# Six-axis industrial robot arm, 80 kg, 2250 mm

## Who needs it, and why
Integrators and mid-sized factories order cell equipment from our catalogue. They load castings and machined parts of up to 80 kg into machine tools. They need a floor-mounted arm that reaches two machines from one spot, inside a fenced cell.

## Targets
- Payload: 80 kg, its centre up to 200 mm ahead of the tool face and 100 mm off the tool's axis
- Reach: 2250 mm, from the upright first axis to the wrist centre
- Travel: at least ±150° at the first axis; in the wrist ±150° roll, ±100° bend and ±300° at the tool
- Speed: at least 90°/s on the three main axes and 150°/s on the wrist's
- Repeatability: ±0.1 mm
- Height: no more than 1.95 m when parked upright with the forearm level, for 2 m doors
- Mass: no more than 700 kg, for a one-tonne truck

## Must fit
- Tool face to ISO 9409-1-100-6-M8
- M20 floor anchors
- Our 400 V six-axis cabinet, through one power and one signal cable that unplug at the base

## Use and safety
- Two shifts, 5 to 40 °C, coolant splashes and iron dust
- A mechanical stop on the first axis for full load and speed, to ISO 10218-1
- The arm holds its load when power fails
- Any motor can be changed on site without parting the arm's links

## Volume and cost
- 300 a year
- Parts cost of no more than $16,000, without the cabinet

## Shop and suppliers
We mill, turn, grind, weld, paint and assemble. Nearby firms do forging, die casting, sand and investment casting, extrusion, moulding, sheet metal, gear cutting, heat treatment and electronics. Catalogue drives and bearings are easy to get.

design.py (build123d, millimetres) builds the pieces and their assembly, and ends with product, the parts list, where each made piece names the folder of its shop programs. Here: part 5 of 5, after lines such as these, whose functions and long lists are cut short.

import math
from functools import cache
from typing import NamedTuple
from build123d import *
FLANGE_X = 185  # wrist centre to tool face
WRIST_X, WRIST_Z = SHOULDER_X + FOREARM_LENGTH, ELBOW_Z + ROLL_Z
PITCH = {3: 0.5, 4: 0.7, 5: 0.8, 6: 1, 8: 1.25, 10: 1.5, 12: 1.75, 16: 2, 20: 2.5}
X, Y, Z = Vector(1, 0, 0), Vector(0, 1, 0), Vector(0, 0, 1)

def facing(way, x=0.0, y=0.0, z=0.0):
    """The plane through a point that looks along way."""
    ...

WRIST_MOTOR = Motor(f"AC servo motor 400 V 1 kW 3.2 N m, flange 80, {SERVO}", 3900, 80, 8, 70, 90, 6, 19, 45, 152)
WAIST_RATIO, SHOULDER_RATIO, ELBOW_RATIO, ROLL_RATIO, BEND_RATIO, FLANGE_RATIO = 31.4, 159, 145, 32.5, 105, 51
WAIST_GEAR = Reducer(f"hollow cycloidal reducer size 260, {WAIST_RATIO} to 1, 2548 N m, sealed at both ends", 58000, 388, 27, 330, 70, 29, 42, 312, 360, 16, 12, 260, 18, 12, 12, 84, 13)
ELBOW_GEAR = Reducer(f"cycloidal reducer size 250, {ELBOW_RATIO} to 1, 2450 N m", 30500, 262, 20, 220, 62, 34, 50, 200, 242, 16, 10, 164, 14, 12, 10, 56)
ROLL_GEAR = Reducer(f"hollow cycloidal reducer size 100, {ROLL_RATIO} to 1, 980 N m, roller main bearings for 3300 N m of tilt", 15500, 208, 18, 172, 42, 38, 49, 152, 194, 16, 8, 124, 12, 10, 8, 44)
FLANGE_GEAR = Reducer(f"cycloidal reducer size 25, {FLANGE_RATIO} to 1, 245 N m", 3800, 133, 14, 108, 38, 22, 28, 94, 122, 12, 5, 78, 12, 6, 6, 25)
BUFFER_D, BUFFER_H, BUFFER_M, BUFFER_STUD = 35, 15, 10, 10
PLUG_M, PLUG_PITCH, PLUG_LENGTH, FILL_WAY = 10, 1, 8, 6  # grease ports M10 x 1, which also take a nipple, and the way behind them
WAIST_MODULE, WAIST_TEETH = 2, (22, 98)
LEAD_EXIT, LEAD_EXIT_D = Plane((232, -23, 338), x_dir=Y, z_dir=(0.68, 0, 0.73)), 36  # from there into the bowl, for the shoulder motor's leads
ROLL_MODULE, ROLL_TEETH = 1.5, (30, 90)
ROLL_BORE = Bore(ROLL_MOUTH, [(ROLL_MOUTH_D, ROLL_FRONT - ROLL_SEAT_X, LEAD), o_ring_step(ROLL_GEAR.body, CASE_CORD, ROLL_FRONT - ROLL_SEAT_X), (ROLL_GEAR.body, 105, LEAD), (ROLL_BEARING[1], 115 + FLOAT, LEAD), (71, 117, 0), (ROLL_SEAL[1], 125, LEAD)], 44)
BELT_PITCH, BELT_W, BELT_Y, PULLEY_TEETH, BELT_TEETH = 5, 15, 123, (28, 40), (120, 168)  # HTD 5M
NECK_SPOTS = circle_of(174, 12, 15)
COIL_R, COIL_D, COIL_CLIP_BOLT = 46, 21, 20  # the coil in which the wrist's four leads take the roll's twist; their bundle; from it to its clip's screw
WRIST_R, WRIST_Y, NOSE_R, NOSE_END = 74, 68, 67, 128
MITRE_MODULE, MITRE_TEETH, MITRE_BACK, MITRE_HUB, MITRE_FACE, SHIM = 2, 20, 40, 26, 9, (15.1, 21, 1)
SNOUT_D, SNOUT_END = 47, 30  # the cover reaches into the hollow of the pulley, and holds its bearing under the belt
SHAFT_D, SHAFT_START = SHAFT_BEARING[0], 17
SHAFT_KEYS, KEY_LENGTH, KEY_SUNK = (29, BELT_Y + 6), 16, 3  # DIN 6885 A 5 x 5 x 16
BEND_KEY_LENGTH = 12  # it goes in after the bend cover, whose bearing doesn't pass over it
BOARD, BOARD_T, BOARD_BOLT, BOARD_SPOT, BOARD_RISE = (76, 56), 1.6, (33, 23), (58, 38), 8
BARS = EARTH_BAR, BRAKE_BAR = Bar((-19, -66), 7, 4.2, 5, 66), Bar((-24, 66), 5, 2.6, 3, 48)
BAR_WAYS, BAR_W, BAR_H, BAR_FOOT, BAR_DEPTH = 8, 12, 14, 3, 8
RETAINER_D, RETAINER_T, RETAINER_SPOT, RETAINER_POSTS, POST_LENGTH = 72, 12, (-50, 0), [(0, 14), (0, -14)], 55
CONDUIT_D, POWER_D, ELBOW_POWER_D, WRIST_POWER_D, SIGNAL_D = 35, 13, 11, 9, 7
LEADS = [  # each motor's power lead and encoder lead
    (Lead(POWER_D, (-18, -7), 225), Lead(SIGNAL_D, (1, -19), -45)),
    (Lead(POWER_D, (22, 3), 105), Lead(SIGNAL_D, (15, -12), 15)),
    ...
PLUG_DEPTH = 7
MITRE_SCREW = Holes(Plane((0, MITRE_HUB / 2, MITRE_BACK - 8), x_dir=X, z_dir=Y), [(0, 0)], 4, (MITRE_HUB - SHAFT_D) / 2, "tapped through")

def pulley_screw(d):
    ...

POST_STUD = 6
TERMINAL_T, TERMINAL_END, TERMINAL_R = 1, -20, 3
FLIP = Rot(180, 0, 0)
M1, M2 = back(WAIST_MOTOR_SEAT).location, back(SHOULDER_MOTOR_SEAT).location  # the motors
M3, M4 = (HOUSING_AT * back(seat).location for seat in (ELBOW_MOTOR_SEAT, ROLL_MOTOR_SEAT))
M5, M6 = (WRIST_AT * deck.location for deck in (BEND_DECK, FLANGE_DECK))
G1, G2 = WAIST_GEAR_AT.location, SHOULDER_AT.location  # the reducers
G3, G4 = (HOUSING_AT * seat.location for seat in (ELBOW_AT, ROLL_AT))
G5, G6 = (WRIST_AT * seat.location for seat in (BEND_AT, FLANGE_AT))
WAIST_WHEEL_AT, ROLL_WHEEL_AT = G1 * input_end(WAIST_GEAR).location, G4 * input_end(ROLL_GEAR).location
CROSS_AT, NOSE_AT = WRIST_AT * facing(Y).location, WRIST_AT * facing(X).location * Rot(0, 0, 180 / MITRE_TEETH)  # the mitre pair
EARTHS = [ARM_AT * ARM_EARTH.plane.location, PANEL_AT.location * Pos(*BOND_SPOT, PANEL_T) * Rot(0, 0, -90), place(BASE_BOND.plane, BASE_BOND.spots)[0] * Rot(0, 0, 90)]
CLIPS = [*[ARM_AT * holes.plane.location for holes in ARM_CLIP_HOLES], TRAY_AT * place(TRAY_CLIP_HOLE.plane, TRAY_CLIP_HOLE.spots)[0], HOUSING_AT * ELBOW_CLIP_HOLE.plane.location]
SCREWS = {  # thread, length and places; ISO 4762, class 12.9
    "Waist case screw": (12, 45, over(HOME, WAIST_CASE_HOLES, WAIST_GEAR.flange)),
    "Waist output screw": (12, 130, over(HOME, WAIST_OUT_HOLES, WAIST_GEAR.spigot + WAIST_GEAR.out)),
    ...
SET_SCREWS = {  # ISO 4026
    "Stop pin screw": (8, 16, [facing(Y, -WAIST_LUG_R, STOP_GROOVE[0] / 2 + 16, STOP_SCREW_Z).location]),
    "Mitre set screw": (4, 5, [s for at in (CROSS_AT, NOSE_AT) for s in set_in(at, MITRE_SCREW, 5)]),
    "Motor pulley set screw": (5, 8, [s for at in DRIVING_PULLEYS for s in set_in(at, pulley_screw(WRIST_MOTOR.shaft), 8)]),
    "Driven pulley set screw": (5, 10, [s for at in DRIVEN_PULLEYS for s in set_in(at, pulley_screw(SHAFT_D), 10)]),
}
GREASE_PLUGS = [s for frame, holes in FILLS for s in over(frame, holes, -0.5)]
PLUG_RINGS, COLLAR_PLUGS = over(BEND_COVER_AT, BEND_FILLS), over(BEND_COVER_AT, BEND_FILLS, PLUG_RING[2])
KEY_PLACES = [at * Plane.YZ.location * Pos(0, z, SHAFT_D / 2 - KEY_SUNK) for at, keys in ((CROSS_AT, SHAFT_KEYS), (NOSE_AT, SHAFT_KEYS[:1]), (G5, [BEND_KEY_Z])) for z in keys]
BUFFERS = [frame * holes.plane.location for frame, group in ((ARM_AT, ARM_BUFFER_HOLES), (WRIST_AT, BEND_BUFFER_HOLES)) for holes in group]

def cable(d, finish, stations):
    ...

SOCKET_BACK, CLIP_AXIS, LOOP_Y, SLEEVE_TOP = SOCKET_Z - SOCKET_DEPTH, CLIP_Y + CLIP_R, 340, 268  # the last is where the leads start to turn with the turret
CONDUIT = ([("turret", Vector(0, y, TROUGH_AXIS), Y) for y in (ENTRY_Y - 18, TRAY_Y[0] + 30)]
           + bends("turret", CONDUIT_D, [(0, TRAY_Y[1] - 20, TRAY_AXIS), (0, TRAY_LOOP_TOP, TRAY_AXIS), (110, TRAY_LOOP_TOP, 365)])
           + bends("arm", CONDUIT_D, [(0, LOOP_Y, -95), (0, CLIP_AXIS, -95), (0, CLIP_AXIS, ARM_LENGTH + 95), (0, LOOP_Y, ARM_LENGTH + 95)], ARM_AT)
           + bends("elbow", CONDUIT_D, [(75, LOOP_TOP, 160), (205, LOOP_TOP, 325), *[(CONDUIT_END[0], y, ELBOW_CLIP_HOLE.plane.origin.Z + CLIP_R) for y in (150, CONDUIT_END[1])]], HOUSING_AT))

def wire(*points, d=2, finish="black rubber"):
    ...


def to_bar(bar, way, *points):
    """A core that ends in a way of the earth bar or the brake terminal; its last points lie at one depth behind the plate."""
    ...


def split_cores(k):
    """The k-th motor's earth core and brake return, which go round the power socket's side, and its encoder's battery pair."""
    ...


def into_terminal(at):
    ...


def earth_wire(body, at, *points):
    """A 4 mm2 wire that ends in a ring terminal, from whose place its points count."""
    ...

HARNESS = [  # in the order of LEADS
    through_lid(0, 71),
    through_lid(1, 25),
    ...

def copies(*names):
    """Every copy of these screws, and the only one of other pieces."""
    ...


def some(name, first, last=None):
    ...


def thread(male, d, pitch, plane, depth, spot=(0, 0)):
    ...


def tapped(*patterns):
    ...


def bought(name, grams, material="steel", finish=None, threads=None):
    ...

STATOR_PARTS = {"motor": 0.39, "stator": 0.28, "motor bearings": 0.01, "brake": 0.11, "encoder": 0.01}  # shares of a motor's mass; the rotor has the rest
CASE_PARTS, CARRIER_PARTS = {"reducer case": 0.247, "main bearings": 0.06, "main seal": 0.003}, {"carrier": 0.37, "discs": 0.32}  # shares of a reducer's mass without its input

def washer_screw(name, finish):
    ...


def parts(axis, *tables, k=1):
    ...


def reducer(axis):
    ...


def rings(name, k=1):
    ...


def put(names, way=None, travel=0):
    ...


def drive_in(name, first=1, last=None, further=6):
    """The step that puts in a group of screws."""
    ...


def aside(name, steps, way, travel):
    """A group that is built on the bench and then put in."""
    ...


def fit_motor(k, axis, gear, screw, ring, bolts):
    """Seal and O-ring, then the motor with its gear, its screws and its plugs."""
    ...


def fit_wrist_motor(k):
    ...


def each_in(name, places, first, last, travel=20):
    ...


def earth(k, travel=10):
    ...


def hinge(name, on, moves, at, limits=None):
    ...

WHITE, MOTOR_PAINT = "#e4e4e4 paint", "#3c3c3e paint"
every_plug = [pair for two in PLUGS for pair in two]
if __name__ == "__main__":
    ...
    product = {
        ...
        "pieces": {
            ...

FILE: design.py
            **{f"{axis} dowel": {"bought": f"ISO2338 {g.dowel}x{2 * g.dowel}"} for axis, g in (("Main", WAIST_GEAR), ("Elbow", ELBOW_GEAR), ("Forearm", ROLL_GEAR), ("Flange", FLANGE_GEAR))},
            **{name: {"bought": f"ISO4762 M{m}x{length}", **({"finish": WHITE} if name == "Waist case screw" else {})} for name, (m, length, _) in SCREWS.items()},
            **washer_screw("Neck screw", finish=WHITE), **washer_screw("Adapter screw", finish="blackened steel"),
            **{name: {"bought": f"ISO4026 M{m}x{length}"} for name, (m, length, _) in SET_SCREWS.items()},
            "Motor pulley": bought(f"timing pulley HTD 5M, {PULLEY_TEETH[0]} teeth, for 15 mm, two flanges, bore 19 with keyway", 210, threads=tapped(pulley_screw(WRIST_MOTOR.shaft))),
            "Driven pulley": bought(f"timing pulley HTD 5M, {PULLEY_TEETH[1]} teeth, for 15 mm, one flange, bore 15 with keyway", 440, threads=tapped(pulley_screw(SHAFT_D))),
            "Bend pulley": bought(f"timing pulley HTD 5M, {PULLEY_TEETH[1]} teeth, for 15 mm, one flange, recessed {SNOUT_D + 3}, bore 15 with keyway", 230, threads=tapped(pulley_screw(SHAFT_D))),
            **{name: bought(f"timing belt HTD {teeth * BELT_PITCH}-5M-{BELT_W}", 0.3 * teeth, "rubber CR", "black rubber") for name, teeth in zip(("Bend belt", "Flange belt"), BELT_TEETH)},
            "Mitre gear": bought(f"hardened mitre gear, module {MITRE_MODULE}, {MITRE_TEETH} teeth, bore 15 with keyway", 100, threads=tapped(MITRE_SCREW)),
            "Mitre shim": bought("shim ring DIN 988 15 x 21 x 1", 1.3),
            **{name: bought(f"parallel key DIN 6885 A 5 x 5 x {length}", 0.18 * length) for name, length in (("Key", KEY_LENGTH), ("Bend key", BEND_KEY_LENGTH))},
            # Shoulder, elbow and bend end on pads, whose lugs and posts bear the drive's peak torque. The controller brakes ahead of each limit, so the pads are met
            # only in a jog or with a brake released, and are renewed after a crash. The stop for full speed and load that ISO 10218-1 asks of axis 1 is the waist's pin.
            "Stop buffer": bought(f"polyurethane stop buffer {BUFFER_D} x {BUFFER_H} on an M{BUFFER_M} stud", 35, "polyurethane rubber", "light grey rubber", [thread(True, BUFFER_M, PITCH[BUFFER_M], Plane.XY, BUFFER_STUD)]),
            # A grease plug stops where its taper binds; it is drawn parallel
            **{name: bought(sold_as, grams, threads=[thread(True, PLUG_M, PLUG_PITCH, Plane.XY, PLUG_LENGTH)]) for name, sold_as, grams in (
                ("Grease plug", "taper screw plug DIN906 M10x1, steel, hexagon socket 5, precoated with thread sealant", 3.9), ("Collar plug", "screw plug DIN908 M10x1, steel, hexagon socket 5", 7.3))},
            "Plug ring": bought("flat sealing ring DIN 7603 10 x 13.5 x 1, copper, for M10", 0.6, "copper"),
            **{name: bought(f"hexagon standoff M{m} x {length}, male and female", grams, material, threads=[thread(True, m, PITCH[m], Plane.XY, POST_STUD), thread(False, m, PITCH[m], facing(Z, z=length), 2 * m)])
               for name, m, length, grams, material in (("Retainer post", 5, POST_LENGTH, 23, "steel"), ("Board post", 3, BOARD_RISE, 2, "brass"))},
            "Retainer band": bought(f"rubber-lined worm-drive clamp 60 to 80 mm, {RETAINER_T} wide", 35, "stainless steel", "steel"),
            "Panel socket": bought("heavy-duty connector, size 24 B panel housing with keyed crimp modules, 500 V: 6 poles 70 A, 3 poles 40 A, 20 poles 16 A and earth", 420, "aluminium", "grey paint"),
            "Signal socket": bought("heavy-duty connector, size 16 B panel housing with a keyed crimp insert, 72 poles, 250 V 10 A", 320, "aluminium", "grey paint"),
            "Socket gasket": bought("flange gasket for a size 24 B panel housing", 4, "rubber NBR", "black rubber"),
            "Signal socket gasket": bought("flange gasket for a size 16 B panel housing", 3, "rubber NBR", "black rubber"),
            "Battery pack": bought("encoder battery pack 3.6 V 7.8 Ah, three primary cells in a case", 95, "plastic", "black plastic"),
            "Motor plate washer": {"bought": "ISO7089 M6"},
            "Retainer washer": bought("large washer ISO 7093 M5", 1.5, finish="zinc steel"),
            "Trough grommet": bought(f"split cable entry block of closed-cell EPDM foam for {CONDUIT_D} mm conduit", 10, "foam EPDM", "grey rubber"),
            # The earth screws' washers are conical and toothed, and are drawn pressed flat
            "Earth washer": bought("toothed contact washer M5, NF E 25-511", 0.5, finish="zinc steel"), "Base earth washer": bought("toothed contact washer M8, NF E 25-511", 1.8, finish="zinc steel"),
            "Earth terminal": bought("crimp ring terminal M5 for 4 mm2", 2, "copper", "zinc steel"),
            "Earth bar": bought(f"brass earth bar, {BAR_WAYS} spring terminals for 4 mm2", 65, "brass"),
            "Brake terminal": bought(f"insulated distribution block, {BAR_WAYS} joined spring terminals for 1.5 mm2, 17 A", 11, "plastic", "grey plastic"),
            "Shoulder bung": bought(f"split rubber bung for a {LEAD_EXIT_D} mm hole and two cables", 12, "rubber EPDM", "light grey rubber"),
            "Roll bung": bought(f"split rubber bung for a {ROLL_BORE.hole} mm hole and four cables", 18, "rubber EPDM", "light grey rubber"),
            "Power grommet": bought(f"split rubber grommet for {POWER_D} mm cable", 1.5, "rubber", "black rubber"),
            "Encoder grommet": bought(f"split rubber grommet for {SIGNAL_D} mm cable", 0.6, "rubber", "black rubber"),
            "Harness clip": bought(f"rubber-lined P-clip for {CONDUIT_D} mm conduit", 28, finish="zinc steel"),
            "Coil clip": bought(f"rubber-lined P-clip for a {COIL_D} mm bundle", 17, finish="zinc steel"),
            **{p.name: bought(p.sold_as, p.grams, "zinc", "black plastic", [thread(True, p.thread, p.pitch, Plane.XY, PLUG_DEPTH)]) for _, p in every_plug},
        },
        "bodies": {
            "base": copies("Base"),
            "turret": [*copies("Turret", "Waist output screw", "Waist sleeve", "Waist sleeve screw", "Waist seal", "Waist bearing outer ring", "Shoulder case screw", "Shoulder O-ring", "Main dowel",
                               "Trough lid", "Trough grommet", "Lid screw", "Power grommet", "Encoder grommet", "Waist sleeve O-ring", "Shoulder bung", "Harness tray", "Tray screw", "Tray clip screw"), "Harness clip-3",
                       *parts("Waist", STATOR_PARTS, CARRIER_PARTS), *parts("Shoulder", STATOR_PARTS, CASE_PARTS), *some("Main motor screw", 1, 8), *some("Grease plug", 1, 4),
                       *[c for name in ("Input seal", "Main motor O-ring", "Power plug", "Encoder plug") for c in some(name, 1, 2)]],
            "arm": [*copies("Lower arm", "Shoulder output screw", "Elbow output screw", "Elbow dowel"), "Main dowel-2", "Earth terminal-1", "Earth washer-1", "Earth screw-1", *some("Grease plug", 12, 13),
                    *parts("Shoulder", CARRIER_PARTS), *parts("Elbow", CARRIER_PARTS), *some("Stop buffer", 1, 4), *[c for name in ("Harness clip", "Clip screw", "Carrier O-ring") for c in some(name, 1, 2)]],
            "elbow": [*copies("Elbow housing", "Elbow case screw", "Elbow O-ring", "Roll case screw", "Roll O-ring", "Roll motor screw", "Roll motor O-ring", "Roll seal", "Roll bearing outer ring",
                              "Roll power plug", "Straight encoder plug", "Roll bung"), "Main motor O-ring-3", "Power plug-3", "Encoder plug-3", "Harness clip-4", "Clip screw-3",
                      *parts("Elbow", STATOR_PARTS, CASE_PARTS), *parts("Roll", STATOR_PARTS, CASE_PARTS), *some("Main motor screw", 9, 12), *some("Input seal", 3, 4), *some("Grease plug", 5, 8)],
            "forearm": [*copies("Forearm", "Roll adapter", "Adapter screw", "Neck screw", "Forearm dowel", "Roll sleeve", "Roll sleeve O-ring", "Roll sleeve screw", "Bend case screw", "Fork bearing outer ring", "Fork cap", "Fork cap screw",
                                "Motor plate screw", "Wrist motor screw", "Cover screw", "Bend belt", "Flange belt", "Bend cover", "Bend seal", "Bend O-ring", "Bend bearing outer ring", "Bend circlip",
                                "Inlet O-ring", "Coil clip"), "Forearm dowel-3", "Clip screw-4", "Grease plug-14", *some("Motor plate washer", 1, 8),
                        *parts("Roll", CARRIER_PARTS), *parts("Bend", CASE_PARTS), *parts("Wrist", STATOR_PARTS), *parts("Wrist", STATOR_PARTS, k=2), *some("Straight encoder plug", 2, 3), *some("Stop buffer", 5, 6),
                        *[c for name in ("Motor plate", "Side cover", "Cover gasket", "Straight plug", "Collar plug", "Plug ring") for c in some(name, 1, 2)]],
            "wrist": [*copies("Wrist body", "Bend output screw", "Bevel cartridge", "Cartridge screw", "Fork bearing inner ring", "Shaft cap", "Shaft cap screw", "Shaft seal", "Shaft cap O-ring", "Nose bearing outer ring", "Flange case screw", "Flange O-ring"),
                      "Nose cap-1", "Fork spacer-1", "Forearm dowel-2", "Carrier O-ring-3", "Cartridge O-ring-1", *some("Grease plug", 9, 10), *parts("Bend", CARRIER_PARTS), *parts("Flange", CASE_PARTS), *some("Shaft bearing outer ring", 1, 2)],
            "flange": [*copies("Tool flange", "Tool flange screw", "Flange dowel"), "Carrier O-ring-4", "Grease plug-15", *parts("Flange", CARRIER_PARTS)],
            "waist input": copies("Waist input", "Waist wheel", "Waist wheel screw", "Waist bearing inner ring"),
            "waist rotor": copies("Waist rotor", "Waist pinion", "Waist pinion screw", "Screw seal"),
            "shoulder rotor": ["Shoulder rotor-1", "Input shaft-1", "Input shaft screw-1", "Screw seal-2", "Shoulder input-1"],
            "elbow rotor": ["Elbow rotor-1", "Input shaft-2", "Input shaft screw-2", "Screw seal-3", "Elbow input-1"],
            "roll input": copies("Roll input", "Roll wheel", "Roll wheel screw", "Roll bearing inner ring"),
            "roll rotor": [*copies("Roll rotor", "Roll pinion", "Roll pinion screw"), "Screw seal-4"],
            "bend input": ["Bend input-1", "Bend key-1", "Bend pulley-1", "Driven pulley set screw-1", "Bend bearing inner ring-1"],
            "bend rotor": ["Wrist rotor-1", "Motor pulley-1", "Motor pulley set screw-1"],
            "flange input": ["Flange input-1", "Mitre gear-2", "Mitre shim-2", "Mitre set screw-2", "Key-3", "Nose bearing inner ring-1", "Nose circlip-1"],
            "bevel shaft": ["Bevel shaft-1", "Mitre gear-1", "Mitre shim-1", "Mitre set screw-1", "Driven pulley-1", "Driven pulley set screw-2", *some("Key", 1, 2), *some("Shaft bearing inner ring", 1, 2)],
            "flange rotor": ["Wrist rotor-2", "Motor pulley-2", "Motor pulley set screw-2"],
        },
        # The bearings' inner rings (k5) and dowels (m6 in H7) are light fits, listed as pressed: shoulders, floors, caps, circlips and a spacer keep them there, not their grip;
        # the shaft seals are sold oversize and are drawn at the size of their bores
        # The turret on the waist carrier, the wrist body on the bend carrier, the trough lid and the floor plate are bedded on liquid sealant, which is not drawn
        "joins": [[piece, seat, "press"] for seat, pieces in {
            "Turret-1": ["Waist seal-1", "Shoulder bung-1", *some("Input seal", 1, 2)],
            "Elbow housing-1": ["Roll seal-1", "Roll bung-1", *some("Input seal", 3, 4)],
            "Waist wheel-1": ["Waist bearing inner ring-1"], "Roll wheel-1": ["Roll bearing inner ring-1"], "Bevel cartridge-1": ["Fork bearing inner ring-1"],
            "Bevel shaft-1": some("Shaft bearing inner ring", 1, 2), "Flange input-1": ["Nose bearing inner ring-1"], "Bend input-1": ["Bend bearing inner ring-1"],
            "Bend cover-1": ["Bend seal-1"], "Shaft cap-1": ["Shaft seal-1"],
            "Waist carrier-1": ["Main dowel-1"], "Shoulder carrier-1": ["Main dowel-2"], "Elbow carrier-1": ["Elbow dowel-1"],
            "Roll carrier-1": ["Forearm dowel-1"], "Bend carrier-1": ["Forearm dowel-2"], "Roll adapter-1": ["Forearm dowel-3"], "Flange carrier-1": ["Flange dowel-1"]}.items() for piece in pieces]
        + [["Retainer band-1", "Cable retainer-1", "clamp"]],
        "joints": [
            hinge("waist", "base", "turret", G1, [-170, 170]),
            hinge("shoulder", "turret", "arm", G2, [-80, 150]),
            hinge("elbow", "arm", "elbow", G3, [-165, 75]),
            hinge("roll", "elbow", "forearm", G4, [-180, 180]),
            hinge("bend", "forearm", "wrist", CROSS_AT, [-120, 120]),
            hinge("flange", "wrist", "flange", G6, [-360, 360]),
            *[hinge(name, on, name, at) for name, on, at in (
                ("waist input", "turret", WAIST_WHEEL_AT), ("waist rotor", "turret", M1 * FLIP), ("shoulder rotor", "turret", M2), ("elbow rotor", "elbow", M3),
                ("roll input", "elbow", ROLL_WHEEL_AT * FLIP), ("roll rotor", "elbow", M4), ("bend input", "forearm", G5), ("bend rotor", "forearm", M5 * FLIP),
                ("flange input", "wrist", G6), ("bevel shaft", "wrist", CROSS_AT * Pos(0, 0, WRIST_Y)), ("flange rotor", "forearm", M6))],
        ],
        "couples": [
            *[{"follows": follows, "drive": axis.lower(), "ratio": ratio, "between": [f"{axis} input-1", f"{axis} {meets}-1"], "unit": True} for follows, axis, ratio, meets in (
                ("waist input", "Waist", WAIST_RATIO, "carrier"), ("shoulder rotor", "Shoulder", SHOULDER_RATIO, "discs"), ("elbow rotor", "Elbow", -ELBOW_RATIO, "discs"),
                ("roll input", "Roll", ROLL_RATIO, "carrier"), ("bend input", "Bend", BEND_RATIO, "carrier"), ("flange input", "Flange", FLANGE_RATIO, "carrier"))],
            {"follows": "waist rotor", "drive": "waist input", "ratio": -WAIST_TEETH[1] / WAIST_TEETH[0], "between": ["Waist pinion-1", "Waist wheel-1"]},
            {"follows": "roll rotor", "drive": "roll input", "ratio": -ROLL_TEETH[1] / ROLL_TEETH[0], "between": ["Roll pinion-1", "Roll wheel-1"]},
            {"follows": "bend rotor", "drive": "bend input", "between": ["Motor pulley-1", "Bend pulley-1"], "belt": "Bend belt-1"},
            {"follows": "bevel shaft", "drive": "flange input", "ratio": -1, "between": ["Mitre gear-1", "Mitre gear-2"]},
            {"follows": "flange rotor", "drive": "bevel shaft", "between": ["Motor pulley-2", "Driven pulley-1"], "belt": "Flange belt-1"},
        ],
        "drives": [
            {"joint": "waist", "by": ["Waist stator-1", "Waist rotor-1"], "rated": 2500, "peak": 6300, "speed": 120, "brake": True},
            {"joint": "shoulder", "by": ["Shoulder stator-1", "Shoulder rotor-1"], "rated": 4700, "peak": 11800, "speed": 100, "brake": True},
            {"joint": "elbow", "by": ["Elbow stator-1", "Elbow rotor-1"], "rated": 2300, "peak": 5750, "speed": 120, "brake": True},
            {"joint": "roll", "by": ["Roll stator-1", "Roll rotor-1"], "rated": 370, "peak": 950, "speed": 180, "brake": True},
            {"joint": "bend", "by": ["Wrist stator-1", "Wrist rotor-1"], "rated": 400, "peak": 1000, "speed": 180, "brake": True},
            {"joint": "flange", "by": ["Wrist stator-2", "Wrist rotor-2"], "rated": 180, "peak": 520, "speed": 260, "brake": True, "with": "bend"},
        ],
        "tools": [{"on": "Tool flange-1", "at": [WRIST_X + FLANGE_X, 0, WRIST_Z], "payload_kg": 80}],
        "carries": [{"on": ["Tool flange-1"], "newtons": 785}],
        "stands": False,
        "mounted": ["Base-1"],

        # Rails; the six servo drives, the brake outputs and the two-channel stop circuit are in the cabinet, whose cables end at the panel sockets:
        #   400 V three-phase from each axis's drive, power socket: waist 17 A (42 peak) and shoulder 21 A (52) on 70 A poles, elbow 12.5 A (31) on 40 A poles,
        #   roll 5 A (14), bend and flange 3.5 A (10) each on 16 A poles; the motors' plugs bear 70, 70, 70, 30, 14 and 14 A
        #   24 V 5 A from the brake outputs: a pole of the power socket and a core of the power lead for each brake; the six returns join in the brake terminal, and two poles
        #   take them back. With the wrist's nine phases that is 17 of the 20 poles for 16 A. A stop cuts the drives and this rail, and the springs close the brakes
        #   5 V 1.5 A from the drives' feedback inputs, signal socket: 7 poles to each encoder lead, for supply, data, thermistor and screen
        #   3.6 V 1 mA from the battery pack, through the battery board's fuse and diodes to its 12-pole plug, in which two more cores of each encoder lead end:
        #   keeps the six encoders' turn counts, with the cabinet's cables on or off
        #   earth from the power socket's contact to the earth bar on the connector plate. Its other seven ways take the core of each power lead, with its screen, to the motor
        #   and the casting under it, and a core in the conduit to the lower arm. A wire bonds the plate to the base; the site's earth conductor goes to the M8 screw there
        # Each screened lead runs in one piece to its motor. It is made up with its plug and its crimp contacts, is fed in from the motor, contacts first, and these click into
        # socket, bars and board plug. The slit conduit is closed round the last eight between trough and elbow; the earth core in it is not drawn
        "cables": [
            *[cable(lead.d, "grey rubber", stations) for lead, stations in zip(sum(LEADS, ()), HARNESS)],
            cable(CONDUIT_D, "dark grey rubber", CONDUIT),
            wire((52, -12, -22), (52, -12, -34), (52, 16, -34), (52, 16, -18)),
            wire((56, -12, -22), (56, -12, -34), (56, 16, -34), (56, 16, -18)),
            *[core for k in range(len(LEADS)) for core in split_cores(k)],
            *[to_bar(bar, way, (*at, SOCKET_BACK), (*at, z)) for bar, way, at, z in ((EARTH_BAR, 0, (-78, -50), -22), (BRAKE_BAR, 0, (-78, 51), -20), (BRAKE_BAR, 1, (-78, 45), -23))],
            earth_wire("arm", EARTHS[0], (TERMINAL_END - 18, 0, 28)),
            earth_wire("base", EARTHS[2], into_terminal(EARTHS[1])[1], (-112, 72, TERMINAL_R + 0.2)),
        ],
        "order": [
            put("Base-1"), put("Stop pin-1", Z, 100), drive_in("Stop pin screw", further=20), put("Base earth washer-1", Z, 10), drive_in("Base earth screw"), *earth(3),
            put("Waist O-ring-1", Z, 20), put(reducer("Waist"), Z, 120), drive_in("Waist case screw"), *each_in("Grease plug", GREASE_PLUGS, 11, 11), put("Main dowel-1", Z, 30),
            put("Waist wheel-1", Z, 20), drive_in("Waist wheel screw"), put(rings("Waist bearing"), Z, 20),
            *aside("turret", [put("Turret-1"), put("Waist seal-1", -Z, 70), put("Shoulder bung-1", LEAD_EXIT.z_dir, 40), *each_in("Grease plug", GREASE_PLUGS, 1, 4)], Z, 90),
            drive_in("Waist output screw"), *aside("waist sleeve", [put("Waist sleeve-1"), put("Waist sleeve O-ring-1", Z, 180)], -Z, 300), drive_in("Waist sleeve screw"), put("Floor plate-1", -Z, 30), drive_in("Floor plate screw"),
            put("Harness tray-1", Z, 50), drive_in("Tray screw"), put("Harness clip-3", Z, 50), drive_in("Tray clip screw"),
            put("Trough grommet-1", Z, 50), *aside("lid", [put("Trough lid-1"), put("Power grommet-1", Z, 10), put("Encoder grommet-1", Z, 10)], Z, 30), drive_in("Lid screw"),
            *fit_motor(1, "Waist", "Waist pinion-1", drive_in("Waist pinion screw"), "Main motor O-ring-1", drive_in("Main motor screw", 1, 4)),
            put("Shoulder O-ring-1", Y, 40), put(reducer("Shoulder"), Y, 120), drive_in("Shoulder case screw"), put("Main dowel-2", Y, 30),
            *fit_motor(2, "Shoulder", "Input shaft-1", drive_in("Input shaft screw", 1, 1), "Main motor O-ring-2", drive_in("Main motor screw", 5, 8)),
            *aside("lower arm", [put("Lower arm-1"), *each_in("Stop buffer", BUFFERS, 1, 4), *each_in("Grease plug", GREASE_PLUGS, 12, 13), put(some("Carrier O-ring", 1, 2), -Y, 30)], Y, 80), drive_in("Shoulder output screw"),
            *earth(1, 80),
            *aside("elbow", [
                put("Elbow housing-1"), *each_in("Grease plug", GREASE_PLUGS, 5, 8), put("Roll bung-1", -X, 30),
                put("Elbow O-ring-1", Y, 40), put(reducer("Elbow"), Y, 120), drive_in("Elbow case screw"), put("Elbow dowel-1", Y, 30),
                *fit_motor(3, "Elbow", "Input shaft-2", drive_in("Input shaft screw", 2, 2), "Main motor O-ring-3", drive_in("Main motor screw", 9, 12)),
                put("Roll seal-1", X, 140), put("Roll O-ring-1", X, 50),
                *aside("roll reducer", [put(reducer("Roll")), put("Roll wheel-1", -X, 20), drive_in("Roll wheel screw"), put(rings("Roll bearing"), -X, 20)], X, 130),
                drive_in("Roll case screw"), *aside("roll sleeve", [put("Roll sleeve-1"), put("Roll sleeve O-ring-1", -X, 150)], X, 150), drive_in("Roll sleeve screw"),
                put("Forearm dowel-1", X, 20), put("Inlet O-ring-1", X, 10), put("Roll adapter-1", X, 30), drive_in("Adapter screw"), put("Forearm dowel-3", X, 20), *each_in("Grease plug", GREASE_PLUGS, 14, 14),
                *fit_motor(4, "Roll", "Roll pinion-1", drive_in("Roll pinion screw"), "Roll motor O-ring-1", drive_in("Roll motor screw", further=300)),
                *each_in("Harness clip", CLIPS, 4, 4), drive_in("Clip screw", 3, 3)], -Y, 60),
            drive_in("Elbow output screw"), put(some("Harness clip", 1, 2), Y, 70), drive_in("Clip screw", 1, 2),
            *aside("forearm", [
                put("Forearm-1"), *each_in("Stop buffer", BUFFERS, 5, 6), {"put": ["Coil clip-1"], "path": [[-20, 0, 0], [0, -40, 0], [-180, 0, 0]]}, drive_in("Clip screw", 4, 4, further=180),
                *aside("wrist", [
                    put("Wrist body-1"), *each_in("Grease plug", GREASE_PLUGS, 9, 10), put("Flange O-ring-1", X, 20), put("Carrier O-ring-3", -Y, 40), put("Cartridge O-ring-1", Y, 10),
                    *aside("flange reducer", [put(reducer("Flange")), put("Nose cap-1", -X, 80), put(rings("Nose bearing"), -X, 70), put("Nose circlip-1", -X, 50),
                                              put("Mitre shim-2", -X, 30), *each_in("Key", KEY_PLACES, 3, 3), put("Mitre gear-2", -X, 30), drive_in("Mitre set screw", 2, 2)], X, 130),
                    drive_in("Flange case screw"), put("Flange dowel-1", X, 20), *aside("tool flange", [put("Tool flange-1"), put("Carrier O-ring-4", -X, 10)], X, 20), drive_in("Tool flange screw"),
                    *each_in("Grease plug", GREASE_PLUGS, 15, 15)], X, 200),
                *aside("bend reducer", [put(reducer("Bend")), put("Forearm dowel-2", Y, 20)], -Y, 110), drive_in("Bend output screw"), put("Bend O-ring-1", -Y, 50),
                *aside("bend cover", [put("Bend cover-1"), put(rings("Bend bearing"), Y, 35), put("Bend circlip-1", Y, 25), put("Bend seal-1", Y, 20),
                                      put(some("Plug ring", 1, 2), -Y, 10), *each_in("Collar plug", COLLAR_PLUGS, 1, 2)], -Y, 50), drive_in("Bend case screw"), {"put": ["Bend key-1"], "path": [[4, 0, 0], [0, -20, 0]]},
                *aside("cartridge", [
                    put("Bevel cartridge-1"), put(rings("Fork bearing"), -Y, 60), put("Fork spacer-1", -Y, 50),
                    *aside("bevel shaft", [put("Bevel shaft-1"), put(rings("Shaft bearing", 1), -Y, 40), put(rings("Shaft bearing", 2), Y, 55)], Y, 90),
                    put("Shaft cap O-ring-1", Y, 50), *aside("shaft cap", [put("Shaft cap-1"), put("Shaft seal-1", -Y, 20)], Y, 55), drive_in("Shaft cap screw"),
                    put("Mitre shim-1", -Y, 30), put(some("Key", 1, 2), X, 10), put("Mitre gear-1", -Y, 30), drive_in("Mitre set screw", 1, 1)], Y, 110),
                drive_in("Cartridge screw"), put("Fork cap-1", Y, 50), drive_in("Fork cap screw"), *fit_wrist_motor(1), *fit_wrist_motor(2)], X, 40),
            *[{"put": [f"Neck screw-{k + 1}"], "path": [[46, 0, 0], [0, round(y, 1), round(z, 1)]]} for k, (y, z) in enumerate(NECK_SPOTS)],
            put("Connector gasket-1", -X, 20),
            *aside("panel", [
                put("Connector plate-1"), put(copies("Socket gasket", "Signal socket gasket"), -X, 10), put(copies("Panel socket", "Signal socket"), -X, 30), drive_in("Socket screw"),
                put(some("Board post", 1, 4), X, 12), put("Battery board-1", X, 20), drive_in("Board screw"), put("Battery pack-1", X, 20), drive_in("Battery screw"),
                put("Earth bar-1", X, 20), put(some("Earth washer", 4, 5), X, 20), drive_in("Earth bar screw"), put("Brake terminal-1", X, 20), drive_in("Brake terminal screw"),
                put(some("Retainer post", 1, 2), X, 12), put("Cable retainer-1", X, 20), put(some("Retainer washer", 1, 2), X, 10), drive_in("Retainer screw"), put("Retainer band-1", X, 30)], -X, 90),
            drive_in("Connector plate screw"), *earth(2),
        ],
        "show": [
            {"move": {"waist": -50, "shoulder": 45, "elbow": 5, "bend": 40}, "seconds": 1.3},
            {"move": {"shoulder": 5, "elbow": -10, "bend": 95, "flange": 90}, "seconds": 0.9},
            {"move": {"waist": 60, "shoulder": 20, "elbow": -20, "roll": 90, "bend": 60, "flange": -90}, "seconds": 1.6},
            {"move": {"shoulder": 38, "elbow": -30, "roll": -90, "bend": -45, "flange": 180}, "seconds": 1.4},
            {"move": {"waist": 0, "shoulder": 0, "elbow": 0, "roll": 0, "bend": 0, "flange": 0}, "seconds": 1.3},
        ],
        "spec": {"grams": 590000, "mates": [["Tool flange-1", "PCD 100"]]},
    }
